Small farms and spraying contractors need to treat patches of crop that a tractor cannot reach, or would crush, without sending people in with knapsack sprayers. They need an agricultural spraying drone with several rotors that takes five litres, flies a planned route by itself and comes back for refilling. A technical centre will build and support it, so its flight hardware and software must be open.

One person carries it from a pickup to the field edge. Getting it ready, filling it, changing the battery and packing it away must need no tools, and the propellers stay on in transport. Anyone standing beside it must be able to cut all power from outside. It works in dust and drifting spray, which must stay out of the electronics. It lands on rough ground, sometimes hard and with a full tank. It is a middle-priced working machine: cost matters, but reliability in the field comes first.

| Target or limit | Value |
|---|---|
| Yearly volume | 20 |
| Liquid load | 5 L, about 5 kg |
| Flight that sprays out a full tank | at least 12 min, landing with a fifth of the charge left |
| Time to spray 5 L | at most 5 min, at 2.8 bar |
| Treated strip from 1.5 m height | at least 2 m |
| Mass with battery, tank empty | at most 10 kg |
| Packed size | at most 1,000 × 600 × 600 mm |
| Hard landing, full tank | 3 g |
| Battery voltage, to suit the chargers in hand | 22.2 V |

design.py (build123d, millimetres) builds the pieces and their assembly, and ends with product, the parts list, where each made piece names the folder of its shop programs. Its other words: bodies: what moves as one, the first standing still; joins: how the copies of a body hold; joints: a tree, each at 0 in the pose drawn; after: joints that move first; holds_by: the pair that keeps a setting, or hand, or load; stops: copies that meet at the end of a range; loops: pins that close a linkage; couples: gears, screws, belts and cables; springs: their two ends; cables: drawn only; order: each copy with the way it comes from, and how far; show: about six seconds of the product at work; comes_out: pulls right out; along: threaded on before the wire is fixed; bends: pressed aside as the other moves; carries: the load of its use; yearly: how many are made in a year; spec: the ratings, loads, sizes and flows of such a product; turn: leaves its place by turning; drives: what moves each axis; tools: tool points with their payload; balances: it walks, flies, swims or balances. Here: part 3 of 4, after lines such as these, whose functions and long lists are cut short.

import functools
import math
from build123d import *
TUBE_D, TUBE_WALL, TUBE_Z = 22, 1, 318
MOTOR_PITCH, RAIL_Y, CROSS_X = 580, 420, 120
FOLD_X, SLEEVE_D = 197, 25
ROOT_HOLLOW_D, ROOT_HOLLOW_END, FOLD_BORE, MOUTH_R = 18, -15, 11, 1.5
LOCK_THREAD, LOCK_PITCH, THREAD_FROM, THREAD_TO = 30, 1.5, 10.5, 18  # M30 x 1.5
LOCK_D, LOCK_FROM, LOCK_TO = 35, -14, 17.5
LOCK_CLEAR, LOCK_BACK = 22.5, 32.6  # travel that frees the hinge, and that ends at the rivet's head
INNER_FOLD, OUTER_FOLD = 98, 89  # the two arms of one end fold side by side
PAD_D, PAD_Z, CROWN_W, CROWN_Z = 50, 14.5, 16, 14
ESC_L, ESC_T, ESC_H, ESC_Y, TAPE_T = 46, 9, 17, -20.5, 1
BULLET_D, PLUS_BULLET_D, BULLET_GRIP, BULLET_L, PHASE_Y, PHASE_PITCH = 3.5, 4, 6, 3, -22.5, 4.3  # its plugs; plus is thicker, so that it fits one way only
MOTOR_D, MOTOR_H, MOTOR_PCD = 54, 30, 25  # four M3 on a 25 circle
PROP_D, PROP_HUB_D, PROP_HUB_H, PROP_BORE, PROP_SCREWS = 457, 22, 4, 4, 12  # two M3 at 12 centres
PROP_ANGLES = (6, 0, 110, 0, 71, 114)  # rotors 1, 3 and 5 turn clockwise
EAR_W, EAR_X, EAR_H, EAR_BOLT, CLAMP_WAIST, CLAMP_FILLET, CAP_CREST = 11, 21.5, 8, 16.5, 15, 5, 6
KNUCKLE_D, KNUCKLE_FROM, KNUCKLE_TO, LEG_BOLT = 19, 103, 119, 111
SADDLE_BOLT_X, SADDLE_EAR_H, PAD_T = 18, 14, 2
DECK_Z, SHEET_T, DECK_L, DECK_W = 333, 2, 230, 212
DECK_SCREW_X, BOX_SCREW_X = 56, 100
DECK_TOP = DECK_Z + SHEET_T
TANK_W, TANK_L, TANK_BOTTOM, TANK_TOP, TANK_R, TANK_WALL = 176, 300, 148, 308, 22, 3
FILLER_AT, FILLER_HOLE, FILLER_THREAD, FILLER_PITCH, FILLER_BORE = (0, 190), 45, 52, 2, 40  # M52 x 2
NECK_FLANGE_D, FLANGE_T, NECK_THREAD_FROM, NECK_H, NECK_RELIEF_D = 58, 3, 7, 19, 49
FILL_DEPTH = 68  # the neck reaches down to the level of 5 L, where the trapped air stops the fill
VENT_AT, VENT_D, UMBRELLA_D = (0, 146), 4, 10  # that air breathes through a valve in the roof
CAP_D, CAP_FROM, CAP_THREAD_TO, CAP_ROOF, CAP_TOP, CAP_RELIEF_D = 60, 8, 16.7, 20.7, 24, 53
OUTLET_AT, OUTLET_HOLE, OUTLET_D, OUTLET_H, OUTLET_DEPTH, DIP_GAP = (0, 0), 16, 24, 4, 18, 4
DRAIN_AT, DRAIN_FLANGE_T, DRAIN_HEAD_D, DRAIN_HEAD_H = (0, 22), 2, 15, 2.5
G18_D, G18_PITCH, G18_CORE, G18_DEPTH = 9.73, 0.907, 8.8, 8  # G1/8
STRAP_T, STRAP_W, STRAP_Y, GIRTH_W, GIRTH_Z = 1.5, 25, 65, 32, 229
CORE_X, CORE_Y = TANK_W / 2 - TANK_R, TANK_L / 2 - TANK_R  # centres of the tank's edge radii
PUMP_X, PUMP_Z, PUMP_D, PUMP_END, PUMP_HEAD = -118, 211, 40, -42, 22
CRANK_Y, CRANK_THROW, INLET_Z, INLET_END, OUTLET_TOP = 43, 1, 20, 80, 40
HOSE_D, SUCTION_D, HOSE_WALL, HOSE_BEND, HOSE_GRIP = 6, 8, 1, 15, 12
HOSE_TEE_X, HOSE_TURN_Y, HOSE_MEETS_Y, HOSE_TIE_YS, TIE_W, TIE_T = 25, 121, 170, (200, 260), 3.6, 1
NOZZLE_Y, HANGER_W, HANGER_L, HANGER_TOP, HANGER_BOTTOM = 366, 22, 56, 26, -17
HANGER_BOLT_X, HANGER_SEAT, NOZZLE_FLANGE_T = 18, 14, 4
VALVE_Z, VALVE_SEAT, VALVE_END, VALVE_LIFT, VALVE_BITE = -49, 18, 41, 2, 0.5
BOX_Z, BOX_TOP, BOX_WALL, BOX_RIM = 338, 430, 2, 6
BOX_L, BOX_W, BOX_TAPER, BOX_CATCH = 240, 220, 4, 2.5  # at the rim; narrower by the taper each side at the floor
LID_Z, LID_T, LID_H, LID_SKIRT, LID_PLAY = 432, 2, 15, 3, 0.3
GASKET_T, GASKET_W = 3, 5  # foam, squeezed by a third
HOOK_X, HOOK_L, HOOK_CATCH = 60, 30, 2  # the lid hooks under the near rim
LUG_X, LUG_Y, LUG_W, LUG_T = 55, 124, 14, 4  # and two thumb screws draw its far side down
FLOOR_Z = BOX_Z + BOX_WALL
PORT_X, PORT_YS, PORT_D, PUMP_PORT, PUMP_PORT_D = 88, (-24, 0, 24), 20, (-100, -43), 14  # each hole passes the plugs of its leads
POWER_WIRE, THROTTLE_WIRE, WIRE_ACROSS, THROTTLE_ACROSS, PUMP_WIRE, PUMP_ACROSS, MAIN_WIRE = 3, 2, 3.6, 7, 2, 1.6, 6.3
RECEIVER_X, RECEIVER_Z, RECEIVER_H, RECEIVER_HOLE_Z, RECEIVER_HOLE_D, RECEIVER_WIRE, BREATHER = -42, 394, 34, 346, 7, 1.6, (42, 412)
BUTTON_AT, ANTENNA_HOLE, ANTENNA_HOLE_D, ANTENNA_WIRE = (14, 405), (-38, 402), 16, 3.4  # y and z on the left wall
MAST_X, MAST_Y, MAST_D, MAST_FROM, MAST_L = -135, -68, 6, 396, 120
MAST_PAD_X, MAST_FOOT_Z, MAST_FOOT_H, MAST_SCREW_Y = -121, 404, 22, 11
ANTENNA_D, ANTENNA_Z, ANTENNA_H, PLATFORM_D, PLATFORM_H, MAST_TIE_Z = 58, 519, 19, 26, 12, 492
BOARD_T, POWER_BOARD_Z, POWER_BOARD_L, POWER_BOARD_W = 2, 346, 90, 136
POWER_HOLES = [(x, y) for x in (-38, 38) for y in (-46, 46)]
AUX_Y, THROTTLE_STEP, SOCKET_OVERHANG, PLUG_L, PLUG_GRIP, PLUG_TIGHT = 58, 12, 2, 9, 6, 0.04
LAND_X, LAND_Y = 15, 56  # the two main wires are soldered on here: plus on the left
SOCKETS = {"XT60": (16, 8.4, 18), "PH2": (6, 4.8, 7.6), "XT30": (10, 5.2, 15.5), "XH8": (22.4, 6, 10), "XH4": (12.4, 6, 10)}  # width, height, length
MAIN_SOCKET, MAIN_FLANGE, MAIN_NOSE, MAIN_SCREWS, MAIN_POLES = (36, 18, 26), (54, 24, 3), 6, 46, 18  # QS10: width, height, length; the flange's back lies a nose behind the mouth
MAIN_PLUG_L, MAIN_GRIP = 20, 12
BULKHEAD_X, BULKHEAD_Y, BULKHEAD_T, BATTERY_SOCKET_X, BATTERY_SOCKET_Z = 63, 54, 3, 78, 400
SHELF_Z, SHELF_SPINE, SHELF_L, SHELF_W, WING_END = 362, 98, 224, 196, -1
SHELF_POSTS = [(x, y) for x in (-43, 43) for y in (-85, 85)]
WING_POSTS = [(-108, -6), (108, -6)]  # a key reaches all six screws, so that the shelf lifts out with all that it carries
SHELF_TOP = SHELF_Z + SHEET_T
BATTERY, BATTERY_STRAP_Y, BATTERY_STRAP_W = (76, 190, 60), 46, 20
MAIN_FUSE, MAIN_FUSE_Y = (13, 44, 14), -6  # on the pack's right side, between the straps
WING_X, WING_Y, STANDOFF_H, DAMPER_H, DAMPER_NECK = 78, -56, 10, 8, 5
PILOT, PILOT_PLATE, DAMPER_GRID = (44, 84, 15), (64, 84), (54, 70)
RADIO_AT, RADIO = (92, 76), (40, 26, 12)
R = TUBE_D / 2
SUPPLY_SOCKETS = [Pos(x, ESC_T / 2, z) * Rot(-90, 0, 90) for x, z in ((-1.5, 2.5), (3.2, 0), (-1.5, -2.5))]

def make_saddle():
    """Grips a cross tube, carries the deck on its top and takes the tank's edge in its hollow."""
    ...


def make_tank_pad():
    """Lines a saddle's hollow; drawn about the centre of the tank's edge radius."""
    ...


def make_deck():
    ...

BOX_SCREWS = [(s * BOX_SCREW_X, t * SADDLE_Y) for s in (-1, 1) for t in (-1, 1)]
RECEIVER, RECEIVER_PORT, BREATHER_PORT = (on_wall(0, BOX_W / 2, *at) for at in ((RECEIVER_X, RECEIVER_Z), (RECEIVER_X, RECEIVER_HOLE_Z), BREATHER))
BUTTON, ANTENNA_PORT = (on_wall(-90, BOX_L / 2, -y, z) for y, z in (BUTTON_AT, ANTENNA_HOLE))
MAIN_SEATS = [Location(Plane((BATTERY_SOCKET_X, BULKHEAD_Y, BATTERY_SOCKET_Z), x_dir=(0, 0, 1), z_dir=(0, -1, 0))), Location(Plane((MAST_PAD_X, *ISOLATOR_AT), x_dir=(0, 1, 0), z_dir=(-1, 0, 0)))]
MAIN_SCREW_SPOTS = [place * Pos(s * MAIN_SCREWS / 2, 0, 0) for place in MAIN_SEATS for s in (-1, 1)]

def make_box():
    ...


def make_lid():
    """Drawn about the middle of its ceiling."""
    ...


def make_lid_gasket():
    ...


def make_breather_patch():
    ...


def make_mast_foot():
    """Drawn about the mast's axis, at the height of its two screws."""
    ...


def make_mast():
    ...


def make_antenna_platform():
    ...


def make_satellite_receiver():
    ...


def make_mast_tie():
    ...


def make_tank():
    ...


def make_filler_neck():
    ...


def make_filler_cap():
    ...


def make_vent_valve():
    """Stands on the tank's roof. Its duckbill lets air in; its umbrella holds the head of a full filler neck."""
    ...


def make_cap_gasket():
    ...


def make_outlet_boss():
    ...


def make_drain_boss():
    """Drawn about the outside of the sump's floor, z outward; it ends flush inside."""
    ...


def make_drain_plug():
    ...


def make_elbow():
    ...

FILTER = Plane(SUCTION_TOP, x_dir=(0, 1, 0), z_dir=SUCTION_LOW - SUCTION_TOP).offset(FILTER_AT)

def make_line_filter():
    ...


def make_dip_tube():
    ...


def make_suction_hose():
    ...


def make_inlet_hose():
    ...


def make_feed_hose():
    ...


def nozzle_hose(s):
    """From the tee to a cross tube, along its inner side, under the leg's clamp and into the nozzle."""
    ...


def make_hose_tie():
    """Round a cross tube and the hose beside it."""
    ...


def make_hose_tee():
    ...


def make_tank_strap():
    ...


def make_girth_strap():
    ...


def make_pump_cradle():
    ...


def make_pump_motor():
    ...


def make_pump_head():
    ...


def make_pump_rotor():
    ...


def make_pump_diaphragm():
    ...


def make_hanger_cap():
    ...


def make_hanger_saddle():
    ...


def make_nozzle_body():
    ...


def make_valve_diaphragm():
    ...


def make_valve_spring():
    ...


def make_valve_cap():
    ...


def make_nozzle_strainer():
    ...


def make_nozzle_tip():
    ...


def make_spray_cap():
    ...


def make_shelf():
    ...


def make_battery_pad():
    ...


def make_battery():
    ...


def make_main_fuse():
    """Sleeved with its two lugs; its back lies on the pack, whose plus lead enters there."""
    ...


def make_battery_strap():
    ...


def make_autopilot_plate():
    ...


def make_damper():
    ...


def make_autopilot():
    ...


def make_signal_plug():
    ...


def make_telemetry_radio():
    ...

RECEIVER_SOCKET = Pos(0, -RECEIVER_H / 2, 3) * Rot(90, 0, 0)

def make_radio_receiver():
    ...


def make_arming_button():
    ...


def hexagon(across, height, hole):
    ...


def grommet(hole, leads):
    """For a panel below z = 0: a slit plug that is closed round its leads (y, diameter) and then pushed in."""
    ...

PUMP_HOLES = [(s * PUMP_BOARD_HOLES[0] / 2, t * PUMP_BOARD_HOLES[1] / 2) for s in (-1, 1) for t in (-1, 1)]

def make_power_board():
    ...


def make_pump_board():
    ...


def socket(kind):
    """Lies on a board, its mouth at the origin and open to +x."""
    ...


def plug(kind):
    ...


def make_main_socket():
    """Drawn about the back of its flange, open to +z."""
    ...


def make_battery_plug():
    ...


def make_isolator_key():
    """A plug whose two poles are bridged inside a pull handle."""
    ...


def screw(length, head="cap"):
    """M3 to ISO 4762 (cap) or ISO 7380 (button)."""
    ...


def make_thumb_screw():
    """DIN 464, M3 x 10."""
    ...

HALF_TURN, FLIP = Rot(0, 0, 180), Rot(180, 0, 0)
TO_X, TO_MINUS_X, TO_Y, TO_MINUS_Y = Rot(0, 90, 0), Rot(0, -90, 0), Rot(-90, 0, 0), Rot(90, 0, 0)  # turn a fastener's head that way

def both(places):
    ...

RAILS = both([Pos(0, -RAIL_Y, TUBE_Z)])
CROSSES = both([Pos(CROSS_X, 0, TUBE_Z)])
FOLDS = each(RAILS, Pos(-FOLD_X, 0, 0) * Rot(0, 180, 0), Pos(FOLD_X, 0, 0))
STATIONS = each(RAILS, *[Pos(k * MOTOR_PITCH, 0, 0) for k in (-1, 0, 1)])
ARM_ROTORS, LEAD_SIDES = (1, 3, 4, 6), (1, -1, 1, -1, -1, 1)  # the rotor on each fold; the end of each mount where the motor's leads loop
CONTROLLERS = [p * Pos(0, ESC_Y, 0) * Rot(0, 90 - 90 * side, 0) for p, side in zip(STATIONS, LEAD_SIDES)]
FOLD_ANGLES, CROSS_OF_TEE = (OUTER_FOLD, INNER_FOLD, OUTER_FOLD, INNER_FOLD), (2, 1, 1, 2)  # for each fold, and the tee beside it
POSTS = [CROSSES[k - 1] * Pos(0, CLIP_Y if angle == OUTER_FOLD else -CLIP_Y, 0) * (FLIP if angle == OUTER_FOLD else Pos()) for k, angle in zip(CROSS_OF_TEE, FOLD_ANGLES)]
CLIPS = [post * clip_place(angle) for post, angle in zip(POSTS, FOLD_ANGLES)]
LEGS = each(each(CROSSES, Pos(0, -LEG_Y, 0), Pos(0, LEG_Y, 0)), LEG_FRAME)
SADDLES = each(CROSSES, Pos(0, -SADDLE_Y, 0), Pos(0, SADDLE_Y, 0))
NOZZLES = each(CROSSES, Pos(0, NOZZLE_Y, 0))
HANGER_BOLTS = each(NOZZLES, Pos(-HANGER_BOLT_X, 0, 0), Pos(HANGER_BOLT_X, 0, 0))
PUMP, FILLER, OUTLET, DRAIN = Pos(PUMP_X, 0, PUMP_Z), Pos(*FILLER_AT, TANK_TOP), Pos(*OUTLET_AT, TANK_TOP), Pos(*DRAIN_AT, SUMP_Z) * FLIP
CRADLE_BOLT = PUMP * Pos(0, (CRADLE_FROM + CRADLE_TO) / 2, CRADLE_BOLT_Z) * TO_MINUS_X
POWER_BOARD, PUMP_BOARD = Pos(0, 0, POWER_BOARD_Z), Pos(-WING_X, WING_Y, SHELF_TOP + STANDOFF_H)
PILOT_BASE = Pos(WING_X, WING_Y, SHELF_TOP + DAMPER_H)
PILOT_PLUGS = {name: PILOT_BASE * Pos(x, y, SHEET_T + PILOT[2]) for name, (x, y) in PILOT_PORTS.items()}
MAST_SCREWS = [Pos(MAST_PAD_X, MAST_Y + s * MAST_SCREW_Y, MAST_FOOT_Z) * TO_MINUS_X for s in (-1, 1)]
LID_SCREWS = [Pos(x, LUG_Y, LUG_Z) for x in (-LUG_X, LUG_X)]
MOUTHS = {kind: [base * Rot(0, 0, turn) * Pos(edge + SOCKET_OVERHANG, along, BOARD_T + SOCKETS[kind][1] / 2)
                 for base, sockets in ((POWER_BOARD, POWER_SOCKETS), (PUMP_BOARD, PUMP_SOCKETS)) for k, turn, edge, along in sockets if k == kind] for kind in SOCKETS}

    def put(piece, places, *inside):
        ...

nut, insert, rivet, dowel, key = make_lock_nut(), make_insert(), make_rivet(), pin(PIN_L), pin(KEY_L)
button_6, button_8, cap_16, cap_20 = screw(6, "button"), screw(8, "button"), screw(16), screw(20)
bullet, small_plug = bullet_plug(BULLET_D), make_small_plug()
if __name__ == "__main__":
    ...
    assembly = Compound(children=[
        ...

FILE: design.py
        *put(screw(25), LEGS, Pos(0, -KNUCKLE_D / 2, -LEG_BOLT) * TO_MINUS_Y),  # Leg bolt
        *put(nut, LEGS, Pos(0, KNUCKLE_D / 2, -LEG_BOLT) * TO_Y),  # Leg nut
        *put(make_saddle(), SADDLES),  # Saddle
        *put(cap_20, SADDLES, Pos(SADDLE_BOLT_X, 0, SADDLE_EAR_H / 2)),  # Saddle bolt
        *put(nut, SADDLES, Pos(SADDLE_BOLT_X, 0, -SADDLE_EAR_H / 2) * FLIP),  # Saddle nut
        *put(insert, SADDLES, *[Pos(x - CROSS_X, 0, DECK_Z - TUBE_Z) for x in (DECK_SCREW_X, BOX_SCREW_X)]),  # Saddle insert
        *put(make_tank_pad(), SADDLES, Pos(CORE_X - CROSS_X, 0, TANK_TOP - TANK_R - TUBE_Z)),  # Tank pad
        Pos(0, 0, DECK_Z) * make_deck(),  # Deck-1
        *put(button_6, SADDLES, Pos(DECK_SCREW_X - CROSS_X, 0, DECK_TOP - TUBE_Z)),  # Deck screw
        make_tank(),  # Tank-1
        FILLER * make_filler_neck(),  # Filler neck-1
        FILLER * make_filler_cap(),  # Filler cap-1
        FILLER * Pos(0, 0, CAP_ROOF - PAD_T) * make_cap_gasket(),  # Cap gasket-1
        OUTLET * make_outlet_boss(),  # Outlet boss-1
        OUTLET * Pos(0, 0, OUTLET_H) * Rot(0, 0, -90) * make_elbow(),  # Elbow-1
        DRAIN * make_drain_boss(),  # Drain boss-1
        DRAIN * Pos(0, 0, DRAIN_FLANGE_T) * make_drain_plug(),  # Drain plug-1
        make_dip_tube(),  # Dip tube-1
        Pos(*VENT_AT, TANK_TOP) * make_vent_valve(),  # Vent valve-1
        *put(make_tank_strap(), [Pos(0, -STRAP_Y, 0), Pos(0, STRAP_Y, 0)]),  # Tank strap
        Pos(0, 0, GIRTH_Z) * make_girth_strap(),  # Girth strap-1
        PUMP * make_pump_cradle(),  # Pump cradle-1
        CRADLE_BOLT * Pos(0, 0, EAR_W / 2) * cap_16,  # Cradle bolt-1
        CRADLE_BOLT * Pos(0, 0, -EAR_W / 2) * FLIP * nut,  # Cradle nut-1
        PUMP * make_pump_motor(),  # Pump motor-1
        PUMP * make_pump_head(),  # Pump head-1
        PUMP * make_pump_rotor(),  # Pump rotor-1
        PUMP * make_pump_diaphragm(),  # Pump diaphragm-1
        make_suction_hose(),  # Suction hose-1
        FILTER.location * make_line_filter(),  # Line filter-1
        make_inlet_hose(),  # Inlet hose-1
        make_feed_hose(),  # Feed hose-1
        nozzle_hose(1),  # Far nozzle hose-1
        nozzle_hose(-1),  # Near nozzle hose-1
        Pos(HOSE_TEE_X, CRANK_Y, TUBE_Z) * make_hose_tee(),  # Hose tee-1
        Pos(HOSE_TEE_X, CRANK_Y, DECK_TOP) * button_8,  # Hose tee screw-1
        *put(make_hose_tie(), CROSSES, *[Pos(0, y, 0) for y in HOSE_TIE_YS]),  # Hose tie
        *put(make_hanger_cap(), NOZZLES),  # Hanger cap
        *put(make_hanger_saddle(), NOZZLES),  # Hanger saddle
        *put(screw(40), HANGER_BOLTS, Pos(0, 0, HANGER_SEAT)),  # Hanger bolt
        *put(nut, HANGER_BOLTS, Pos(0, 0, HANGER_BOTTOM - NOZZLE_FLANGE_T) * FLIP),  # Hanger nut
        *put(make_nozzle_body(), NOZZLES),  # Nozzle body
        *put(make_valve_diaphragm(), NOZZLES),  # Valve diaphragm
        *put(make_valve_spring(), NOZZLES, Pos(0, VALVE_SEAT + 3, VALVE_Z) * TO_Y),  # Valve spring
        *put(make_valve_cap(), NOZZLES),  # Valve cap
        *put(make_nozzle_strainer(), NOZZLES),  # Nozzle strainer
        *put(make_nozzle_tip(), NOZZLES),  # Nozzle tip
        *put(make_spray_cap(), NOZZLES),  # Spray cap
        make_box(),  # Box-1
        Pos(0, 0, LID_Z) * make_lid(),  # Lid-1
        Pos(0, 0, LID_Z - GASKET_T) * make_lid_gasket(),  # Lid gasket-1
        *put(make_thumb_screw(), LID_SCREWS, Pos(0, 0, LUG_T)),  # Lid screw
        BREATHER_PORT * Pos(0, 0, -BOX_WALL) * make_breather_patch(),  # Breather patch-1
        *put(screw(12, "button"), [Pos(x, y, FLOOR_Z) for x, y in BOX_SCREWS]),  # Box screw
        *put(grommet(PORT_D, [(-WIRE_ACROSS, POWER_WIRE), (WIRE_ACROSS, POWER_WIRE), (THROTTLE_ACROSS, THROTTLE_WIRE)]), both([Pos(PORT_X, y, FLOOR_Z) for y in PORT_YS])),  # Grommet
        *put(grommet(PUMP_PORT_D, [(s * PUMP_ACROSS, PUMP_WIRE) for s in (-1, 1)]), [Pos(*PUMP_PORT, z) * Rot(0, 0, 90) for z in (FLOOR_Z, DECK_TOP)]),  # Pump grommet
        ANTENNA_PORT * grommet(ANTENNA_HOLE_D, [(0, ANTENNA_WIRE)]),  # Antenna grommet-1
        RECEIVER_PORT * grommet(RECEIVER_HOLE_D, [(0, RECEIVER_WIRE)]),  # Receiver grommet-1
        *put(insert, [Pos(x, y, POWER_BOARD_Z) for x, y in POWER_HOLES] + [Pos(x, y, SHELF_Z) for x, y in SHELF_POSTS + WING_POSTS] + LID_SCREWS + MAST_SCREWS + MAIN_SCREW_SPOTS),  # Box insert
        POWER_BOARD * make_power_board(),  # Power board-1
        *put(button_6, [POWER_BOARD * Pos(x, y, BOARD_T) for x, y in POWER_HOLES]),  # Power board screw
        *put(make_main_socket(), MAIN_SEATS),  # Main socket
        *put(button_8, MAIN_SCREW_SPOTS, Pos(0, 0, MAIN_FLANGE[2])),  # Main socket screw
        MAIN_SEATS[0] * Pos(0, 0, MAIN_NOSE) * make_battery_plug(),  # Battery plug-1
        MAIN_SEATS[1] * Pos(0, 0, MAIN_NOSE) * make_isolator_key(),  # Isolator key-1
        *put(socket("PH2"), MOUTHS["PH2"]),  # PH2 socket
        *put(plug("PH2"), MOUTHS["PH2"]),  # PH2 plug
        *put(socket("XT60"), MOUTHS["XT60"]),  # XT60 socket
        *put(plug("XT60"), MOUTHS["XT60"]),  # XT60 plug
        *put(socket("XT30"), MOUTHS["XT30"]),  # XT30 socket
        *put(plug("XT30"), MOUTHS["XT30"]),  # XT30 plug
        *put(socket("XH8"), MOUTHS["XH8"]),  # XH8 socket
        *put(plug("XH8"), MOUTHS["XH8"]),  # XH8 plug
        *put(socket("XH4"), MOUTHS["XH4"]),  # XH4 socket
        *put(plug("XH4"), MOUTHS["XH4"]),  # XH4 plug
        Pos(0, 0, SHELF_Z) * make_shelf(),  # Shelf-1
        *put(button_6, [Pos(x, y, SHELF_TOP) for x, y in SHELF_POSTS + WING_POSTS]),  # Shelf screw
        Pos(0, 0, SHELF_TOP) * make_battery_pad(),  # Battery pad-1
        Pos(0, 0, SHELF_TOP + PAD_T) * make_battery(),  # Battery-1
        Pos(BATTERY[0] / 2, MAIN_FUSE_Y, BATTERY_SOCKET_Z + MAIN_POLES / 2) * make_main_fuse(),  # Main fuse-1
        *put(make_battery_strap(), [Pos(0, s * BATTERY_STRAP_Y, SHELF_Z) for s in (-1, 1)]),  # Battery strap
        PUMP_BOARD * make_pump_board(),  # Pump board-1
        *put(hexagon(5.5, STANDOFF_H, 3), [PUMP_BOARD * Pos(x, y, -STANDOFF_H) for x, y in PUMP_HOLES]),  # Standoff
        *put(button_6, [PUMP_BOARD * Pos(x, y, -STANDOFF_H - SHEET_T) * FLIP for x, y in PUMP_HOLES]),  # Standoff screw
        *put(button_6, [PUMP_BOARD * Pos(x, y, BOARD_T) for x, y in PUMP_HOLES]),  # Pump board screw
        *put(make_damper(), [PILOT_BASE * Pos(0, 0, -DAMPER_H / 2)], *GridLocations(*DAMPER_GRID, 2, 2).local_locations),  # Damper
        PILOT_BASE * make_autopilot_plate(),  # Autopilot plate-1
        PILOT_BASE * Pos(0, 0, SHEET_T) * make_autopilot(),  # Autopilot-1
        *put(make_signal_plug(), list(PILOT_PLUGS.values())),  # Signal plug
        Pos(*RADIO_AT, FLOOR_Z) * make_telemetry_radio(),  # Telemetry radio-1
        RECEIVER * make_radio_receiver(),  # Radio receiver-1
        RECEIVER * RECEIVER_SOCKET * small_plug,  # Receiver plug-1
        BUTTON * make_arming_button(),  # Arming button-1
        BUTTON * Pos(0, 0, -BOX_WALL - 3) * hexagon(14, 3, 12),  # Button nut-1
        Pos(MAST_X, MAST_Y, MAST_FOOT_Z) * make_mast_foot(),  # Mast foot-1
        *put(button_8, MAST_SCREWS, Pos(0, 0, 3)),  # Mast screw
        Pos(MAST_X, MAST_Y, MAST_FROM) * make_mast(),  # Mast-1
        Pos(MAST_X, MAST_Y, MAST_TIE_Z) * make_mast_tie(),  # Mast tie-1
        Pos(MAST_X, MAST_Y, ANTENNA_Z) * make_antenna_platform(),  # Antenna platform-1
        Pos(MAST_X, MAST_Y, ANTENNA_Z) * make_satellite_receiver(),  # Satellite receiver-1
    ])


# ---- The product

def n(piece, *numbers):
    """The names of some copies of a piece."""
    return [f"{piece}-{k}" for k in numbers]


def nth(piece, k, count):
    """The k-th set of so many copies."""
    return n(piece, *range((k - 1) * count + 1, k * count + 1))


def spot(place, *point):
    return [round(v, 3) for v in (place * Pos(*point)).position]


def way(place, *vector):
    return [round(v, 6) for v in (place * Pos(*vector)).position - place.position]


def step(copies, source=None, travel=30, **more):
    return {"put": [copies] if isinstance(copies, str) else copies, **({"from": source, "travel": travel} if source else {}), **more}


def group(name, steps, source, travel):
    return [{"group": name, "steps": steps}, step("@" + name, source, travel)]


def made(name, material, finish, **more):
    return {name: {"folder": name.lower().replace(" ", "_"), "material": material, "finish": finish, **more}}


def unit(name, material, finish, grams, **more):
    return {"bought": name, "material": material, "finish": finish, "grams": grams, **more}


def thread(male, d, pitch, start, end):
    return {"male": male, "d": d, "pitch": pitch, "from": list(start), "to": list(end)}


def lead(d, finish, corners, body=lambda point: "frame"):
    """A cable along straight runs, with a bend of over three diameters' radius at each corner."""
    corners, radius = [Vector(*c) for c in corners], 3.15 * d
    through = [(corners[0], (corners[1] - corners[0]).normalized())]
    for before, corner, after in zip(corners, corners[1:], corners[2:]):
        into, out = (corner - before).normalized(), (after - corner).normalized()
        half = math.radians(into.get_angle(out)) / 2
        if half < 0.03:
            through.append((corner, (into + out).normalized()))
            continue
        through += [(corner - into * radius * math.tan(half), into), (corner + out * radius * math.tan(half), out)]
    through.append((corners[-1], (corners[-1] - corners[-2]).normalized()))
    return {"d": d, "finish": finish, "through": [[body(p), [round(v, 2) for v in p], [round(v, 4) for v in t]] for p, t in through]}


def carrier(rotor):
    return f"arm {rotor}" if rotor in ARM_ROTORS else "frame"


def harness(rotor, half, port_y, lane, rail):
    """Minus, the twisted throttle pair and plus, from the board through floor, cross tube, tee, rail and fold to a speed controller."""
    back = MOUTHS["XT60"][0].position.X + PLUG_L
    x, y, near_tee = CROSS_X + lane, rail * RAIL_Y, CROSS_X + min(lane, 2.2)
    wires = (("XT60", POWER_WIRE, "black rubber", WIRE_ACROSS, WIRE_ACROSS), ("PH2", THROTTLE_WIRE, "white plastic", THROTTLE_STEP, THROTTLE_ACROSS), ("XT60", POWER_WIRE, "red rubber", -WIRE_ACROSS, -WIRE_ACROSS))
    for (kind, d, finish, beside, across), inlet in zip(wires, SUPPLY_SOCKETS):
        end = spot(half * CONTROLLERS[rotor - 1] * inlet, 0, 0, BULLET_L)
        high, z = MOUTHS[kind][0].position.Z, end[2]
        corners = [(back, port_y + beside, high), (back + 8, port_y + beside, high), (PORT_X, port_y + across, high), (PORT_X, port_y + across, z), (CROSS_X - R - 5, port_y, z), (x, port_y, z),
                   (x, rail * (RAIL_Y - 64), z), (near_tee, rail * (RAIL_Y - 48), z), (near_tee, y, z)]
        if rotor in ARM_ROTORS:  # folding draws 16 mm out of these waves
            corners += [(FOLD_X - 30, y, z), (FOLD_X + 70, y, z), *[(FOLD_X + 100 + 30 * k, y + (-1) ** k * 6, z) for k in range(9)], (FOLD_X + 360, y, z)]
        else:  # slack for plugging in
            corners += [(CROSS_X - 22, y, z), *[(CROSS_X - 40 - 25 * k, y + (-1) ** k * 5, z) for k in range(3)], (15, y, z)]
        corners += [(end[0], y, z), end]
        yield lead(d, finish, [spot(half, *c) for c in corners], lambda p: carrier(rotor) if abs(p.X) > FOLD_X else "frame")


def fold_sheath(rotor, place):
    """Spiral wrap, tied in the root and sliding in the arm: it guards the wires and pushes them back as the fold closes."""
    return lead(FOLD_BORE - 2, "black plastic", [spot(place, x, 0, 0) for x in (-30, 65)], lambda p: carrier(rotor) if abs(p.X) > FOLD_X else "frame")


def phases(rotor):
    """The three leads from a speed controller up to its motor."""
    place, s = STATIONS[rotor - 1], LEAD_SIDES[rotor - 1]
    for k, finish in zip((-1, 0, 1), ("red rubber", "black rubber", "blue rubber")):
        corners = [(ESC_L / 2 + BULLET_L, PHASE_Y, PHASE_PITCH * k), (49, PHASE_Y, PHASE_PITCH * k), (49, 3.2 * k, PAD_Z + 2.2), (25, 3.2 * k, PAD_Z + 2.2)]
        yield lead(POWER_WIRE, finish, [spot(place, s * x, y, z) for x, y, z in corners], lambda p: carrier(rotor))


def to_pilot(d, finish, corners, port, lane, low, high):
    """A lead that passes under the battery's end, rises at a lane along the near wall, and comes down on a plug of the autopilot."""
    x, y, z = spot(PILOT_PLUGS[port], 0, 0, 2)
    return lead(d, finish, [*corners, (lane, WALL_LANE, low), (lane, WALL_LANE, high), (x, y, high), (x, y, z)])


WALL_LANE, MAIN_LANE = -101, 99  # y of the gaps along the near and far walls

def main_cables():
    """From the pack to its socket, through the isolator, and onto the power board."""
    land, upper = POWER_BOARD_Z + BOARD_T + MAIN_WIRE / 2, SHELF_Z - 4
    minus, plus, out, into = (spot(place, s * MAIN_POLES / 2, 0, MAIN_NOSE - MAIN_SOCKET[2]) for place in MAIN_SEATS for s in (-1, 1))
    for s, finish in ((1, "red rubber"), (-1, "black rubber")):
        x, y, z = spot(MAIN_SEATS[0], s * MAIN_POLES / 2, 0, MAIN_NOSE + MAIN_PLUG_L)
        yield lead(MAIN_WIRE, finish, [(BATTERY[0] / 2 + MAIN_FUSE[0] * (s > 0), y - 22, z), (x, y - 22, z), (x, y, z)])  # plus comes from the fuse
    yield lead(MAIN_WIRE, "black rubber", [minus, (minus[0], MAIN_LANE, minus[2]), (minus[0], MAIN_LANE, land), (LAND_X, MAIN_LANE, land), (LAND_X, LAND_Y, land)])
    yield lead(MAIN_WIRE, "red rubber", [plus, (plus[0], MAIN_LANE, plus[2]), (54, MAIN_LANE, upper), (-70, MAIN_LANE, upper), (-70, *into[1:]), into])
    yield lead(MAIN_WIRE, "red rubber", [out, (-78, *out[1:]), (-78, MAIN_LANE, land), (-LAND_X, MAIN_LANE, land), (-LAND_X, LAND_Y, land)])


def box_cables():
    aux, supply, pump, bus, link = *MOUTHS["XT30"], MOUTHS["XH8"][0], MOUTHS["XH4"][0]
    for s, finish in ((-1, "red rubber"), (1, "black rubber")):
        (x, y, z), (u, v, w) = spot(aux, PLUG_L, 2.5 * s, 0), spot(supply, PLUG_L, 2.5 * s, 0)
        yield lead(PUMP_WIRE, finish, [(x, y, z), (u - 3, y, z), (u - 3, y, w), (u, 30, w), (u, v, w)])
        (x, y, z), (px, py) = spot(pump, PLUG_L, 2.5 * s, 0), (PUMP_PORT[0] + PUMP_ACROSS * s, PUMP_PORT[1])
        yield lead(PUMP_WIRE, finish, [(x, y, z), (x, y + 12, z), (px, y + 12, 356), (px, py, 356), (px, py, 310), (-110 + 1.2 * s, -72, 288), (-128 + 1.2 * s, -94, PUMP_Z), (PUMP_X + 2 * s, -66, PUMP_Z), (PUMP_X + 2 * s, PUMP_END, PUMP_Z)])
    puck, rod = (MAST_X - ANTENNA_D / 2 - 3, MAST_Y, ANTENNA_Z + 7), MAST_X - MAST_D / 2 - 1.8
    yield to_pilot(ANTENNA_WIRE, "black rubber", [puck, (puck[0] - 20, MAST_Y, puck[2]), (puck[0] - 5, MAST_Y, puck[2] - 20), (rod, MAST_Y, MAST_TIE_Z + 12), (rod, MAST_Y, 445), spot(ANTENNA_PORT, 0, 0, 22),
                                                  spot(ANTENNA_PORT, 0, 0, -22), (-46, WALL_LANE, 402), (-46, WALL_LANE, 359)], "antenna", 46, 359, 413)
    x, y, z = spot(link, PLUG_L, 0, 0)
    yield to_pilot(2.4, "grey plastic", [(x, y, z), (x, y + 9, z), (x, y + 9, 396), (-51, WALL_LANE, 396), (-51, WALL_LANE, 355)], "supply", 51, 355, 418)
    x, y, z = spot(bus, PLUG_L, 0, 0)
    yield to_pilot(3, "white plastic", [(x, y, z), (x, WALL_LANE, z)], "motors", 56, z, 404)
    x, y, z = spot(RECEIVER * RECEIVER_SOCKET, 0, 0, BULLET_L)
    yield to_pilot(RECEIVER_WIRE, "black plastic", [(x, y, z), spot(RECEIVER_PORT, 0, 0, 7), spot(RECEIVER_PORT, 0, 0, -10), (-14, WALL_LANE, RECEIVER_HOLE_Z)], "receiver", 61, RECEIVER_HOLE_Z, 409)
    for s, finish in ((1, "red plastic"), (-1, "black plastic")):
        x, y, z = spot(BUTTON, 2.5 * s, 0, -23)
        yield to_pilot(1.2, finish, [(x, y, z), (x + 10 + s, y, z), (s - 66, WALL_LANE, 408), (s - 66, WALL_LANE, 342 + 0.7 * s)], "arming", 66 - s, 342 + 0.7 * s, 423 + s)
    (x, y, z), (u, v) = spot(PILOT_PLUGS["radio"], 0, 0, 2), RADIO_AT
    yield lead(2.4, "grey plastic", [(u, v, FLOOR_Z + RADIO[2]), (u, v, 364), (102, 4, 364), (102, 4, 402), (x, y, 402), (x, y, z)])
    for s, finish in ((0, "orange plastic"), (1, "red plastic")):  # the receiver's binding loop
        yield lead(1, finish, [spot(RECEIVER, *p) for p in ((-8.5, 6 - 2 * s, 3), (-13.5 + s, 6 - 2 * s, 3), (-13.5 + s, 2 * s - 14, 3), (-8.5, 2 * s - 14, 3))])
    yield lead(1, "black plastic", [spot(RECEIVER, *p) for p in ((-3, RECEIVER_H / 2, 4), (-8, 26, 6), (-42, 62, 9), (-45, 90, 9))])  # whip aerials
    yield lead(1, "black plastic", [spot(RECEIVER, *p) for p in ((0, RECEIVER_H / 2, 4), (-2, 26, 6), (-8, 62, 7), (-6, 86, 7), (6, 104, 7))])
    yield lead(1, "black plastic", [spot(RECEIVER, *p) for p in ((6.5, -RECEIVER_H / 2, 3), (8, -34, 2), (24, -28, 2), (34, -38, 2), (57, -42, 2))])


UPWARD, DOWNWARD = [0, 0, 1], [0, 0, -1]
MOTOR_FIXED, MOTOR_TURNING = ("Motor base", "Motor stator", "Motor windings"), ("Motor bell", "Motor magnets", "Motor shaft", "Motor circlip")
NOZZLE_PARTS = ("Nozzle body", "Valve diaphragm", "Valve spring", "Valve cap", "Nozzle strainer", "Nozzle tip", "Spray cap")
PUMP_PARTS = ["Pump motor-1", "Pump head-1", "Pump rotor-1", "Pump diaphragm-1"]
GROMMETS = [*nth("Grommet", 1, 6), "Pump grommet-1", "Antenna grommet-1", "Receiver grommet-1"]


def propeller_of(k):
    return f"Propeller {'CW' if k % 2 else 'CCW'}-{(k + 1) // 2}"


def tube_of(k):
    return f"Arm tube-{ARM_ROTORS.index(k) + 1}" if k in ARM_ROTORS else f"Centre rail-{k // 3 + 1}"


def fixed_motor(k):
    return [f"{p}-{k}" for p in MOTOR_FIXED] + nth("Bearing outer ring", k, 2)


def turning_motor(k):
    return [f"{p}-{k}" for p in MOTOR_TURNING] + nth("Bearing inner ring", k, 2)


def controller_plugs(k):
    return [*nth("Phase plug", k, 3), f"Minus plug-{k}", f"Plus plug-{k}", f"Throttle plug-{k}"]


def station(k):
    return [*nth("Mount half", k, 2), *nth("Mount bolt", k, 4), *nth("Mount nut", k, 4), *nth("Motor screw", k, 4), f"Motor plate-{k}", f"Controller tape-{k}", f"Speed controller-{k}",
            f"Wire bush-{6 + k}", *controller_plugs(k), *fixed_motor(k)]


def post_of(k):
    return f"{'Long' if FOLD_ANGLES[k - 1] == OUTER_FOLD else 'Short'} clip post-{(k + 1) // 2}"


def frame_steps():
    def rail(k):
        place = RAILS[k - 1]
        return [step(f"Centre rail-{k}"), step(f"Tee-{2 * k - 1}", way(place, -1, 0, 0), 65), step(f"Tee-{2 * k}", way(place, 1, 0, 0), 65),
                step(nth("Tee liner", k, 2), way(place, 0, 1, 0), 34), step(nth("Tee bolt", k, 4), UPWARD, 42), step(nth("Tee nut", k, 4), DOWNWARD, 8)]

    steps = rail(1)
    for k, place in enumerate(CROSSES, 1):
        ends = [(j, way(place, 0, s, 0)) for j, s in ((2 * k - 1, -1), (2 * k, 1))]
        posts = [j for j in range(1, 5) if CROSS_OF_TEE[j - 1] == k]
        steps += group(f"cross tube {k}", [
            step(f"Cross tube-{k}"), *[step(f"Saddle-{j}", end, 325) for j, end in ends], *[step(bush, way(place, -1, 0, 0), 5) for bush in nth("Wire bush", k, 3)],
            *[step(post_of(j), way(POSTS[j - 1], 0, -1, 0), 280) for j in posts], step(nth("Saddle insert", k, 4), UPWARD, 6),
            step(nth("Saddle bolt", k, 2) + n("Post bolt", *posts), UPWARD, 22), step(nth("Saddle nut", k, 2) + n("Post nut", *posts), DOWNWARD, 8),
            *[step(f"{p}-{j}", way(CLIPS[j - 1], 1, 0, 0), 12) for j in posts for p in ("Arm clip", "Clip screw")]], [0, 1, 0], 30)
    steps += [*group("far rail", rail(2), [0, 1, 0], 30), step(nth("Spigot pin", 1, 4), UPWARD, 8)]
    for k, place in enumerate(FOLDS, 1):
        out, side = way(place, 1, 0, 0), way(place, 0, -1, 0)
        back = way(place, -1, 0, 0)
        steps += group(f"fold {k}", [step(f"Fold root-{k}"), step(f"Lock ring-{k}", back, 53), step(f"Fold link-{k}", out, 10), step(f"Link pin-{k}", UPWARD, 23), step(f"Fold tip-{k}", out, 10),
                                     step(f"Hinge pin-{k}", UPWARD, 23), step(f"Lock sleeve-{k}", back, 82)], out, 36)
        steps += [step(f"Arm tube-{k}", out, 38), step([f"Root rivet-{k}", f"Tip rivet-{k}"], side, 8), step(f"Tube plug-{k}", out, 7)]
    for k, place in enumerate(LEGS, 1):
        down, head, tail = way(place, 0, 0, -1), way(place, 0, -1, 0), way(place, 0, 1, 0)
        up = way(place, 0, 0, 1)
        steps += group(f"leg {k}", [step(f"Leg sleeve-{k}"), step(f"Leg tube-{k}", down, 47), step(f"Leg bolt-{k}", head, 27), step(f"Leg nut-{k}", tail, 8), step(f"Foot-{k}", down, 12),
                                    step(f"Leg clamp-{k}", up, 30), step(f"Sleeve bolt-{k}", head, 32), step(f"Sleeve nut-{k}", tail, 10)], down, 15)
        steps += [*group(f"clamp cap {k}", [step(f"Clamp cap-{k}"), step(f"Clamp pin-{k}", up, 7)], up, 15), step(nth("Clamp screw", k, 2), up, 18)]
    return steps + [step(f"Wire bush-{6 + k}", way(place, 0, -1, 0), 5) for k, place in enumerate(STATIONS, 1)]


def rotor_steps():
    """These come last, when the looms hang out of their bushes and can be plugged in."""
    steps = []
    for k, place in enumerate(CONTROLLERS, 1):
        upper, lower = nth("Mount half", k, 2)
        steps += group(f"lower mount {k}", [
            step(lower), step(f"Controller tape-{k}", UPWARD, 12),
            *group(f"controller {k}", [step(f"Speed controller-{k}"), *[step(p, way(place, *((1, 0, 0) if "Phase" in p else (0, 1, 0))), 8) for p in controller_plugs(k)]], UPWARD, 20)], DOWNWARD, 25)
        steps += [step(upper, UPWARD, 15), *group(f"motor {k}", [step(f"Motor plate-{k}"), step(fixed_motor(k) + turning_motor(k), UPWARD, 5), step(nth("Motor screw", k, 4), DOWNWARD, 10)], UPWARD, 8),
                  step(nth("Mount bolt", k, 4), UPWARD, 37), step(nth("Mount nut", k, 4), DOWNWARD, 12)]
    return steps + [s for k in range(1, 7) for s in (step(propeller_of(k), UPWARD, 8), step(f"Propeller plate-{k}", UPWARD, 4), step(nth("Propeller screw", k, 2), UPWARD, 12))]


def sprayer_steps():
    steps = []
    for k in (1, 2):
        steps += [step(f"Hanger cap-{k}", UPWARD, 12), step(f"Hanger saddle-{k}", DOWNWARD, 12), step([f"{p}-{k}" for p in NOZZLE_PARTS], DOWNWARD, 10),
                  step(nth("Hanger bolt", k, 2), UPWARD, 42), step(nth("Hanger nut", k, 2), DOWNWARD, 7)]
    return steps + [
        step("Deck-1", UPWARD, 10), step(nth("Deck screw", 1, 4), UPWARD, 8), step("Pump grommet-2", UPWARD, 5), step("Hose tee-1", DOWNWARD, 20), step("Hose tee screw-1", UPWARD, 10),
        step("Far nozzle hose-1", in_place="threaded"), step("Near nozzle hose-1", in_place="threaded"), *[step(tie, in_place="tied") for tie in nth("Hose tie", 1, 4)],
        step(nth("Tank pad", 1, 4), DOWNWARD, 40),
        *group("tank", [
            step("Tank-1"), step("Filler neck-1", UPWARD, FILL_DEPTH + 3), step("Drain boss-1", DOWNWARD, 6), step("Drain plug-1", DOWNWARD, 8),
            *group("pick-up", [step("Outlet boss-1"), step("Dip tube-1", DOWNWARD, 12)], UPWARD, 165),
            step("Elbow-1", UPWARD, 8), step("Vent valve-1", UPWARD, 11), *group("cap", [step("Filler cap-1"), step("Cap gasket-1", DOWNWARD, 15)], UPWARD, 14),
            *group("pump", [step("Pump cradle-1"), step(PUMP_PARTS, [0, 1, 0], 62), step("Cradle bolt-1", [-1, 0, 0], 18), step("Cradle nut-1", [1, 0, 0], 5)], [-1, 0, 0], 10),
            step("Girth strap-1", in_place="tied"), step("Suction hose-1", in_place="threaded"),
            step("Line filter-1", way(FILTER.location, 0, 0, 1), HOSE_GRIP + 1), step("Inlet hose-1", in_place="threaded")], DOWNWARD, 70),
        *[step(strap, in_place="tied") for strap in nth("Tank strap", 1, 2)], step("Feed hose-1", in_place="threaded")]


def box_steps():
    def plugs(*copies):
        return [step(f"{kind} plug-{k}", way(MOUTHS[kind][k - 1], 1, 0, 0), PLUG_GRIP + 1) for kind, k in copies]

    on_power, on_pump = [*[(kind, k) for kind in ("XT60", "PH2") for k in range(1, 7)], ("XT30", 1), ("XH8", 1)], [("XT30", 2), ("XT30", 3), ("XH4", 1)]
    outward = [way(place, 0, 0, 1) for place in MAIN_SEATS]
    hook = {"at": [0, HOOK_CATCH - BOX_W / 2, BOX_TOP - BOX_RIM], "axis": [1, 0, 0], "angle": 5}
    return [
        *group("box", [
            step("Box-1"), step(nth("Box insert", 1, 12), UPWARD, 7), step(n("Box insert", 13, 14, 17, 18), outward[1], 7), step(n("Box insert", 15, 16), outward[0], 7),
            step("Telemetry radio-1", UPWARD, 95), step("Breather patch-1", way(BREATHER_PORT, 0, 0, -1), 10),
            *[s for k, out in enumerate(outward, 1) for s in (step(f"Main socket-{k}", out, 22), step(nth("Main socket screw", k, 2), path=[[13 * v for v in out], [0, 0, 60]]))],
            step("Arming button-1", way(BUTTON, 0, 0, 1), 25), step("Button nut-1", way(BUTTON, 0, 0, -1), 22)], UPWARD, 10),
        step(nth("Box screw", 1, 4), UPWARD, 14), *[step(g, UPWARD, 6) for g in GROMMETS[:7]],  # the looms' plugs come up through the floor first
        *group("power board", [step("Power board-1"), step([f"{kind} socket-{k}" for kind, k in on_power], UPWARD, 5)], UPWARD, 90),
        step(nth("Power board screw", 1, 4), UPWARD, 8), *plugs(*on_power),
        *group("shelf", [
            step("Shelf-1"), step(nth("Standoff", 1, 4), UPWARD, 5), step(nth("Standoff screw", 1, 4), DOWNWARD, 8),
            *group("pump board", [step("Pump board-1"), step([f"{kind} socket-{k}" for kind, k in on_pump], UPWARD, 5)], UPWARD, 5), step(nth("Pump board screw", 1, 4), UPWARD, 8),
            step(nth("Damper", 1, 4), UPWARD, 6), step("Autopilot plate-1", UPWARD, 6), step("Autopilot-1", UPWARD, 10)], UPWARD, 82),
        step(nth("Shelf screw", 1, 6), UPWARD, 80), step(nth("Signal plug", 1, 6), UPWARD, 6), *plugs(*on_pump),
        step("Battery pad-1", UPWARD, 10), *group("pack", [step("Battery-1"), step("Main fuse-1", [1, 0, 0], 10)], UPWARD, 70), *[step(strap, in_place="tied") for strap in nth("Battery strap", 1, 2)],
        step("Battery plug-1", outward[0], MAIN_GRIP + 1), step("Radio receiver-1", way(RECEIVER, 0, 0, 1), 10), step("Receiver plug-1", way(RECEIVER, 0, -1, 0), 6),
        step("Mast foot-1", [-1, 0, 0], 10), step(nth("Mast screw", 1, 2), [-1, 0, 0], 10),
        step("Mast-1", UPWARD, 22), step("Mast tie-1", in_place="tied"), step("Antenna platform-1", UPWARD, 11), step("Satellite receiver-1", UPWARD, 5),
        step("Antenna grommet-1", way(ANTENNA_PORT, 0, 0, 1), 6), step("Receiver grommet-1", way(RECEIVER_PORT, 0, 0, 1), 6),
        {"group": "lid", "steps": [step("Lid-1"), step("Lid gasket-1", DOWNWARD, 15)]}, step("@lid", turn=hook, path=[[0, -4, 0], [0, 0, 20]]), step(nth("Lid screw", 1, 2), UPWARD, 12),
        step("Isolator key-1", outward[1], MAIN_GRIP + 1)]


MOTOR = "brushless outrunner motor 4712, 340 KV, 25.2 V 35 A 800 W, shaft 4"
PUMP_UNIT = "diaphragm pump with DC motor 24 V 30 W, 2.6 l/min, bypass valve 4.8 bar, push-in ports"
NOZZLE = "spray nozzle with anti-drip valve, strainer and fan tip 110-015"
CARBON, GREY, BLACK, GREEN = "#2c2b2d paint", "#c3cbc8 plastic", "black plastic", "#0a8a5c plastic"
# Every bolt has a nylon-insert nut; screws that go into motors, leg clamps, inserts and spacers take medium threadlocker
FASTENERS = {
    "ISO4762 M3x40": ("Tee bolt", "Hanger bolt"), "ISO4762 M3x35": ("Mount bolt",), "ISO4762 M3x25": ("Sleeve bolt", "Leg bolt"), "ISO4762 M3x20": ("Saddle bolt", "Post bolt"),
    "ISO4762 M3x16": ("Clamp screw", "Cradle bolt"), "ISO7380 M3x12": ("Box screw",), "ISO7380 M3x10": ("Propeller screw",), "ISO7380 M3x8": ("Motor screw", "Hose tee screw", "Mast screw", "Main socket screw"),
    "ISO7380 M3x6": ("Deck screw", "Power board screw", "Shelf screw", "Standoff screw", "Pump board screw"),
    "ISO10511 M3": ("Tee nut", "Mount nut", "Post nut", "Sleeve nut", "Leg nut", "Saddle nut", "Cradle nut", "Hanger nut"), "ISO2338 3x5": ("Spigot pin", "Clamp pin"),
    "TAPPING 2.9x9.5": ("Clip screw",)}
CONNECTORS = {"XT60": ("XT60 connector 60 A", 4), "PH2": ("JST-PH connector, 2 pins", 0.3), "XT30": ("XT30 connector 30 A", 1.2), "XH8": ("JST-XH connector, 8 pins", 1), "XH4": ("JST-XH connector, 4 pins", 0.6)}
MAIN = "QS10-S anti-spark connector, 180 A continuous, 400 A peak"
UNLOCKED, UNSCREWED = 360 * LOCK_CLEAR / LOCK_PITCH, 360 * LOCK_BACK / LOCK_PITCH
SPIN = {f"rotor {k}": (-1) ** k * 1800 for k in range(1, 7)}
PARKED = {f"rotor {k}": (-1) ** k * 2160 - angle + 90 * (k in ARM_ROTORS) for k, angle in enumerate(PROP_ANGLES, 1)}  # blades along the rails in the middle, across them on the arms
INNER, OUTER, PARTNER = (3, 6), (1, 4), {1: 6, 4: 3}


def folded(rotor, blades=None):
    """An arm in its clip, with its blades along the cross tube."""
    k = ARM_ROTORS.index(rotor)
    blades = 90 - PROP_ANGLES[rotor - 1] if blades is None else blades
    return {f"lock {rotor}.turn": UNLOCKED, f"rotor {rotor}": blades - FOLD_ANGLES[k] * way(FOLDS[k], 0, 0, 1)[2], f"fold {rotor}": FOLD_ANGLES[k]}


def before_fold(rotor):
    """The inner arm of an end folds first."""
    return {**(folded(PARTNER[rotor]) if rotor in OUTER else {}), **{joint: value for joint, value in folded(rotor).items() if "fold" not in joint}}


product = {
    "name": "Five-litre spraying hexacopter",
    "yearly": 20,
    "pieces": {
        **{k: v for name in ("Centre rail", "Cross tube", "Arm tube", "Leg tube", "Mast") for k, v in made(name, "aluminium 7075-T6", "black anodised").items()},
        **{k: v for name in ("Tee", "Tee liner", "Mount half", "Saddle") for k, v in made(name, "PA12", GREY).items()},
        **{k: v for name in ("Short clip post", "Long clip post", "Hanger cap", "Hanger saddle", "Pump cradle", "Mast foot") for k, v in made(name, "PA12", BLACK).items()},
        **made("Box", "PA12", "#666c7a plastic"), **made("Lid", "PA12", "#666c7a plastic"),
        **made("Fold tip", "aluminium 6061-T6", "black anodised", threads=[thread(True, LOCK_THREAD, LOCK_PITCH, (THREAD_FROM, 0, 0), (THREAD_TO, 0, 0))]),
        **made("Lock sleeve", "aluminium 6061-T6", "black anodised", threads=[thread(False, LOCK_THREAD, LOCK_PITCH, (THREAD_FROM, 0, 0), (LOCK_TO, 0, 0))]),
        **made("Leg clamp", "aluminium 6061-T6", "black anodised"), **made("Deck", "aluminium 7075-T6", "black anodised"),
        **{k: v for name in ("Fold root", "Motor plate", "Clamp cap", "Leg sleeve", "Antenna platform") for k, v in made(name, "aluminium 6061-T6", "black anodised").items()},
        **made("Fold link", "stainless steel 420", "stainless steel"), **made("Propeller plate", "aluminium 5052-H32", "aluminium"),
        **{k: v for name in ("Shelf", "Autopilot plate") for k, v in made(name, "aluminium 5052-H32", "black anodised").items()},
        **made("Tank", "HDPE", "white plastic"),
        **made("Filler neck", "HDPE", "white plastic", threads=[thread(True, FILLER_THREAD, FILLER_PITCH, (0, 0, NECK_THREAD_FROM), (0, 0, NECK_H))]),
        **made("Filler cap", "HDPE", "white plastic", threads=[thread(False, FILLER_THREAD, FILLER_PITCH, (0, 0, CAP_FROM), (0, 0, CAP_THREAD_TO))]),
        **made("Outlet boss", "HDPE", "white plastic", threads=[thread(False, G18_D, G18_PITCH, (0, 0, OUTLET_H), (0, 0, OUTLET_H - G18_DEPTH))]),
        **made("Drain boss", "HDPE", "white plastic", threads=[thread(False, G18_D, G18_PITCH, (0, 0, DRAIN_FLANGE_T), (0, 0, -TANK_WALL))]),
        **made("Cap gasket", "rubber EPDM", "black rubber"), **made("Tank pad", "rubber EPDM", "black rubber"), **made("Battery pad", "foam", "dark grey plastic"), **made("Lid gasket", "foam", "black rubber"),
        **made("Power board", "FR4", "green plastic"), **made("Pump board", "FR4", "green plastic"),
        **{name: {"bought": size, "material": "stainless steel 304", "finish": "blackened steel" if "4762" in size else "stainless steel"} for size, names in FASTENERS.items() for name in names},
        **{name: unit("dowel ISO 8734 C1, 3 m6 x 16, hardened stainless", "hardened stainless steel 420", "stainless steel", 0.9) for name in ("Link pin", "Hinge pin")},
        "Lock ring": {"bought": "ORING 22.5x1.5", "material": "rubber EPDM", "finish": "black rubber"},
        "Wire bush": unit("snap-in EPDM wire bush 9 x 11", "rubber EPDM", "black rubber", 0.2, flexible=True),
        **{name: {"bought": "INSERT M3x5"} for name in ("Saddle insert", "Box insert")},
        **{name: unit("blind rivet 3.2 x 6, dome, aluminium, grip 1.5 to 3.5", "aluminium", "aluminium", 0.35, set=True) for name in ("Root rivet", "Tip rivet")},
        "Motor base": unit(MOTOR, "aluminium 7075", "black anodised", 22, threads=[thread(False, 3, 0.5, spot(p, 0, 0, 0), spot(p, 0, 0, 6)) for p in PolarLocations(MOTOR_PCD / 2, 4, 45).local_locations]),
        "Motor stator": unit(MOTOR, "electrical steel", "steel", 66), "Motor windings": unit(MOTOR, "copper", "copper", 36),
        "Motor bell": unit(MOTOR, "aluminium and steel", "black anodised", 44, threads=[thread(False, 3, 0.5, (s * PROP_SCREWS / 2, 0, MOTOR_H), (s * PROP_SCREWS / 2, 0, MOTOR_H - 5.5)) for s in (-1, 1)]),
        "Motor magnets": unit(MOTOR, "neodymium", "nickel", 20), "Motor shaft": unit(MOTOR, "hardened stainless steel", "stainless steel", 7), "Motor circlip": unit(MOTOR, "stainless spring steel", "stainless steel", 0.2),
        "Bearing outer ring": unit(MOTOR, "hardened stainless steel", "stainless steel", 1.8), "Bearing inner ring": unit(MOTOR, "hardened stainless steel", "stainless steel", 0.9),  # 686 ZZ
        "Propeller CW": unit("carbon propeller 18 x 6.1, clockwise", "carbon fibre", CARBON, 32), "Propeller CCW": unit("carbon propeller 18 x 6.1, anticlockwise", "carbon fibre", CARBON, 32),
        "Speed controller": unit("brushless speed controller 40 A, 25.2 V, potted, with opto-isolated input and 1000 uF at its supply", "aluminium", "#6f8088 plastic", 26),
        "Controller tape": unit("double-sided acrylic foam tape 1 mm, cut 44 x 8", "foam", "grey plastic", 0.3),
        **{name: unit(f"bullet plug {d} mm, 60 A, sleeved", "gold-plated brass", finish, 0.6) for name, d, finish in (("Phase plug", BULLET_D, BLACK), ("Minus plug", BULLET_D, BLACK), ("Plus plug", PLUS_BULLET_D, "red plastic"))},
        **{name: unit("JST-GH plug, 3 ways, latching", "PBT", "white plastic", 0.1) for name in ("Throttle plug", "Receiver plug")},
        "Arm clip": unit("spring tool clip for 22 mm tube, plastic-coated", "spring steel", "black paint", 4.7, flexible=True),
        "Lid screw": unit("knurled thumb screw M3 x 10, with collar, head 12 x 7.5", "stainless steel 303", "stainless steel", 3.7, threads=[thread(True, 3, 0.5, (0, 0, 0), (0, 0, -10))]),
        "Breather patch": unit("self-adhesive vent 11 mm, microporous membrane on a polyester carrier", "PET", "white plastic", 0.05),
        "Drain plug": unit("blanking plug G1/8 with captive seal, hexagon socket", "acetal", "white plastic", 1, threads=[thread(True, G18_D, G18_PITCH, (0, 0, 0), (0, 0, -DRAIN_FLANGE_T - TANK_WALL))]),
        "Tube plug": unit("soft end plug for 22 x 1 tube", "rubber EPDM", "black rubber", 1.5), "Foot": unit("rubber ball foot 20 for 10 mm tube", "rubber EPDM", "white rubber", 4),
        # The pump's two flap valves, its bypass valve and the meshes of filter and strainers are part of the units as sold, and are not drawn
        "Pump motor": unit(PUMP_UNIT, "steel, ferrite", BLACK, 130), "Pump head": unit(PUMP_UNIT, "PP", BLACK, 60), "Pump rotor": unit(PUMP_UNIT, "copper on steel", "copper", 85),
        "Pump diaphragm": unit(PUMP_UNIT, "acetal with an EPDM diaphragm", BLACK, 5),
        "Nozzle body": unit(NOZZLE, "PA6-GF30", BLACK, 38), "Valve diaphragm": unit(NOZZLE, "rubber EPDM", "black rubber", 1.5), "Valve spring": unit(NOZZLE, "stainless spring steel 301", "stainless steel", 0.8),
        "Valve cap": unit(NOZZLE, "PA6-GF30", GREEN, 7), "Nozzle strainer": unit(NOZZLE, "PP with stainless mesh", "blue plastic", 1.5), "Nozzle tip": unit(NOZZLE, "acetal", BLACK, 2), "Spray cap": unit(NOZZLE, "PA6", GREEN, 14),
        "Elbow": unit("push-in elbow G1/8 with captive seal, 8 mm tube, 10 bar", "acetal", BLACK, 7, threads=[thread(True, G18_D, G18_PITCH, (0, 0, 0), (0, 0, -6))]),
        "Hose tee": unit("push-in tee, 6 mm tube, 10 bar, with mounting lug", "acetal", BLACK, 7, threads=[thread(False, 3, 0.5, (0, 0, DECK_Z - TUBE_Z), (0, 0, DECK_Z - TUBE_Z - 8))]),
        "Vent valve": unit("duckbill and umbrella air valve for a 4 mm hole, opens inward at 5 mbar and outward at 12 mbar", "rubber FKM", "black rubber", 0.2),
        "Line filter": unit("in-line filter, 50 mesh, push-in ports for 8 mm tube", "PP with stainless mesh", "white plastic", 7), "Dip tube": unit("polyethylene tube 8 x 6", "HDPE", "white plastic", 3),
        **{name: unit(f"polyurethane hose {d} x {d - 2 * HOSE_WALL}, cut {length} long", "TPU", "black rubber", grams, flexible=True, tube=d)
           for name, d, length, grams in (("Suction hose", SUCTION_D, 226, 6), ("Inlet hose", SUCTION_D, 84, 2), ("Feed hose", HOSE_D, 195, 4), ("Far nozzle hose", HOSE_D, 365, 7), ("Near nozzle hose", HOSE_D, 495, 9))},
        # Each strap is drawn as a closed loop, with its free end lying on it
        "Tank strap": unit("hook-and-loop webbing strap 25 x 800", "fabric", "black fabric", 24, flexible=True), "Girth strap": unit("hook-and-loop webbing strap 32 x 1200 with ring", "fabric", "black fabric", 45, flexible=True),
        "Battery strap": unit("hook-and-loop webbing strap 20 x 350", "fabric", "black fabric", 9, flexible=True), "Mast tie": unit("cable tie 4.8 x 200, nylon, 220 N", "PA6", BLACK, 0.5, flexible=True),
        "Hose tie": unit("cable tie 3.6 x 140, nylon, 180 N", "PA6", BLACK, 0.4, flexible=True),
        **{name: unit(f"slit EPDM sealing grommet for a {d} mm hole in a 2 mm panel, {leads}", "rubber EPDM", "black rubber", grams, flexible=True) for name, d, leads, grams in (
            ("Grommet", PORT_D, "three leads", 1.8), ("Pump grommet", PUMP_PORT_D, "two leads", 1), ("Antenna grommet", ANTENNA_HOLE_D, "one lead", 1.2), ("Receiver grommet", RECEIVER_HOLE_D, "one lead", 0.3))},
        "Damper": unit("silicone damper ball 10 x 8 for 5 mm holes", "silicone", "blue rubber", 0.8),
        "Standoff": unit("brass board spacer M3 x 10, tapped through", "brass", "brass", 1.7, threads=[thread(False, 3, 0.5, (0, 0, z), (0, 0, STANDOFF_H / 2)) for z in (0, STANDOFF_H)]),
        **{f"{kind} {part}": unit(f"{name}, {part}", "PA6 V0 with gold-plated contacts", "yellow plastic" if "XT" in kind else "white plastic", grams) for kind, (name, grams) in CONNECTORS.items() for part in ("socket", "plug")},
        "Main socket": unit(f"{MAIN}, panel socket", "PA6 V0 with gold-plated contacts", BLACK, 32), "Battery plug": unit(f"{MAIN}, plug", "PA6 V0 with gold-plated contacts", BLACK, 30),
        "Isolator key": unit(f"{MAIN}, bridged arming plug", "PA6 V0 with gold-plated contacts", "red plastic", 42),
        "Signal plug": unit("JST-GH plug, latching", "PBT", "white plastic", 0.3),
        "Battery": unit("lithium polymer battery 22.2 V 16 Ah 15C with balance protection and thermistor", "lithium polymer", "#1d2a55 plastic", 1900),
        "Main fuse": unit("slow bolt-down fuse 150 A, 32 V, melts within 5 s at 450 A, breaks 2,000 A, with two lugs for 8 AWG wire and an insulating sleeve", "copper, PA6", BLACK, 25),
        "Autopilot": unit("open autopilot 5 V 2 W with two inertial sensors, compass and barometer", "ABS", BLACK, 38),
        "Satellite receiver": unit("satellite receiver with compass 5 V 0.3 W", "ASA", BLACK, 32), "Telemetry radio": unit("telemetry radio 915 MHz 5 V 0.5 W", "ABS", BLACK, 24),
        "Radio receiver": unit("radio receiver 2.4 GHz 5 V 0.3 W", "FR4", "#d9d4c8 plastic", 6),
        "Arming button": unit("sealed arming switch 12 mm, momentary, 2 A", "stainless steel 304", "stainless steel", 5.8, threads=[thread(True, 12, 0.75, (0, 0, 0), (0, 0, -12))]),
        "Button nut": unit("sealed arming switch 12 mm, momentary, 2 A", "brass", "nickel", 1.1, threads=[thread(False, 12, 0.75, (0, 0, 0), (0, 0, 3))]),
    },
    "bodies": {
        "frame": ["Centre rail-1"],
        **{f"arm {r}": [f"{p}-{k}" for p in ("Fold tip", "Hinge pin", "Tip rivet", "Arm tube", "Tube plug")] + station(r) for k, r in enumerate(ARM_ROTORS, 1)},
        **{f"lock {r}": [f"Lock sleeve-{k}"] for k, r in enumerate(ARM_ROTORS, 1)},
        **{f"rotor {k}": [*turning_motor(k), propeller_of(k), f"Propeller plate-{k}", *nth("Propeller screw", k, 2)] for k in range(1, 7)},
        "pump rotor": ["Pump rotor-1"], "pump diaphragm": ["Pump diaphragm-1"], **{f"valve {k}": [f"Valve diaphragm-{k}"] for k in (1, 2)},
        "filler cap": ["Filler cap-1", "Cap gasket-1"],
    },
    "joins": [
        # Glue on the frame is epoxy, and retaining compound on the pins: the tees are bonded as well as pinched, since friction alone would let them turn
        *[j for k in range(1, 5) for j in (
            *[[f"Tee-{k}", f"Centre rail-{(k + 1) // 2}", how] for how in ("clamp", "glue")], *[[f"{half}-{k}", f"Cross tube-{(k + 1) // 2}", "clamp"] for half in ("Leg clamp", "Clamp cap", "Saddle")],
            [f"Tee-{k}", f"Cross tube-{CROSS_OF_TEE[k - 1]}", "glue"], [f"Tee liner-{k}", f"Tee-{k}", "glue"], [f"Spigot pin-{k}", f"Tee-{k}", "glue"], [f"Clamp pin-{k}", f"Clamp cap-{k}", "glue"],
            [f"Fold root-{k}", f"Centre rail-{(k + 1) // 2}", "glue"], [f"Fold tip-{k}", f"Arm tube-{k}", "glue"], [f"Fold link-{k}", f"Fold root-{k}", "glue"],
            [f"Link pin-{k}", f"Fold root-{k}", "glue"], [f"Hinge pin-{k}", f"Fold tip-{k}", "glue"], [f"Tube plug-{k}", f"Arm tube-{k}", "press"],
            [post_of(k), f"Cross tube-{CROSS_OF_TEE[k - 1]}", "clamp"], [f"Foot-{k}", f"Leg tube-{k}", "press"], [f"Tank pad-{k}", f"Saddle-{k}", "glue"])],
        *[[f"Mount half-{2 * k - 1}", tube_of(k), "clamp"] for k in range(1, 7)],  # each with the lower half that is bolted to it
        *[[f"Hanger {half}-{k}", f"Cross tube-{k}", "clamp"] for half in ("cap", "saddle") for k in (1, 2)], ["Pump cradle-1", "Pump motor-1", "clamp"],
        ["Filler neck-1", "Tank-1", "weld"], ["Outlet boss-1", "Tank-1", "weld"], ["Drain boss-1", "Tank-1", "weld"], ["Dip tube-1", "Outlet boss-1", "weld"], ["Vent valve-1", "Tank-1", "press"],
        # The straps are drawn tight and closed by hook and loop
        ["Girth strap-1", "Tank-1", "tie"], ["Girth strap-1", "Pump cradle-1", "tie"], ["Mast tie-1", "Mast-1", "tie"],
        *[[tie, other, "tie"] for k, hose in enumerate(("Far", "Near"), 1) for tie in nth("Hose tie", k, 2) for other in (f"Cross tube-{k}", f"{hose} nozzle hose-1")],
        *[[f"Tank strap-{k}", other, "tie"] for k in (1, 2) for other in ("Tank-1", "Deck-1")], *[[f"Battery strap-{k}", other, "tie"] for k in (1, 2) for other in ("Battery-1", "Shelf-1")],
        # Each hose is held by its fitting's toothed collet and sealed by the O-ring behind it
        *[[f"{name} hose-1", end, "press"] for name, ends in (
            ("Suction", ("Elbow-1", "Line filter-1")), ("Inlet", ("Line filter-1", "Pump head-1")), ("Feed", ("Pump head-1", "Hose tee-1")),
            ("Far nozzle", ("Hose tee-1", "Nozzle body-1")), ("Near nozzle", ("Hose tee-1", "Nozzle body-2"))) for end in ends],
        # The inserts are knurled and melted in
        *[[insert, f"Saddle-{k}", "press"] for k in range(1, 5) for insert in nth("Saddle insert", k, 2)], *[[insert, "Box-1", "press"] for insert in nth("Box insert", 1, 18)],
        *[[g, "Box-1", "snap"] for g in GROMMETS], ["Pump grommet-2", "Deck-1", "snap"],
        *[[bush, f"Cross tube-{k}", "snap"] for k in (1, 2) for bush in nth("Wire bush", k, 3)], *[[f"Wire bush-{6 + k}", tube_of(k), "snap"] for k in range(1, 7)],
        *[[f"{kind} socket-{k}", "Power board-1" if mouth.position.Z < SHELF_Z else "Pump board-1", "solder"] for kind in SOCKETS for k, mouth in enumerate(MOUTHS[kind], 1)],
        # The plugs hold by their sprung contacts and latches, and pull out by hand
        *[[f"{kind} plug-{k}", f"{kind} socket-{k}", "press"] for kind in SOCKETS for k in range(1, len(MOUTHS[kind]) + 1)], *[[p, "Autopilot-1", "press"] for p in nth("Signal plug", 1, 6)],
        *[[p, f"Speed controller-{k}", "press"] for k in range(1, 7) for p in controller_plugs(k)], ["Receiver plug-1", "Radio receiver-1", "press"],
        ["Battery plug-1", "Main socket-1", "press"], ["Isolator key-1", "Main socket-2", "press"],
        ["Mast-1", "Mast foot-1", "glue"], ["Mast-1", "Antenna platform-1", "glue"], ["Lid gasket-1", "Lid-1", "glue"], ["Breather patch-1", "Box-1", "glue"],
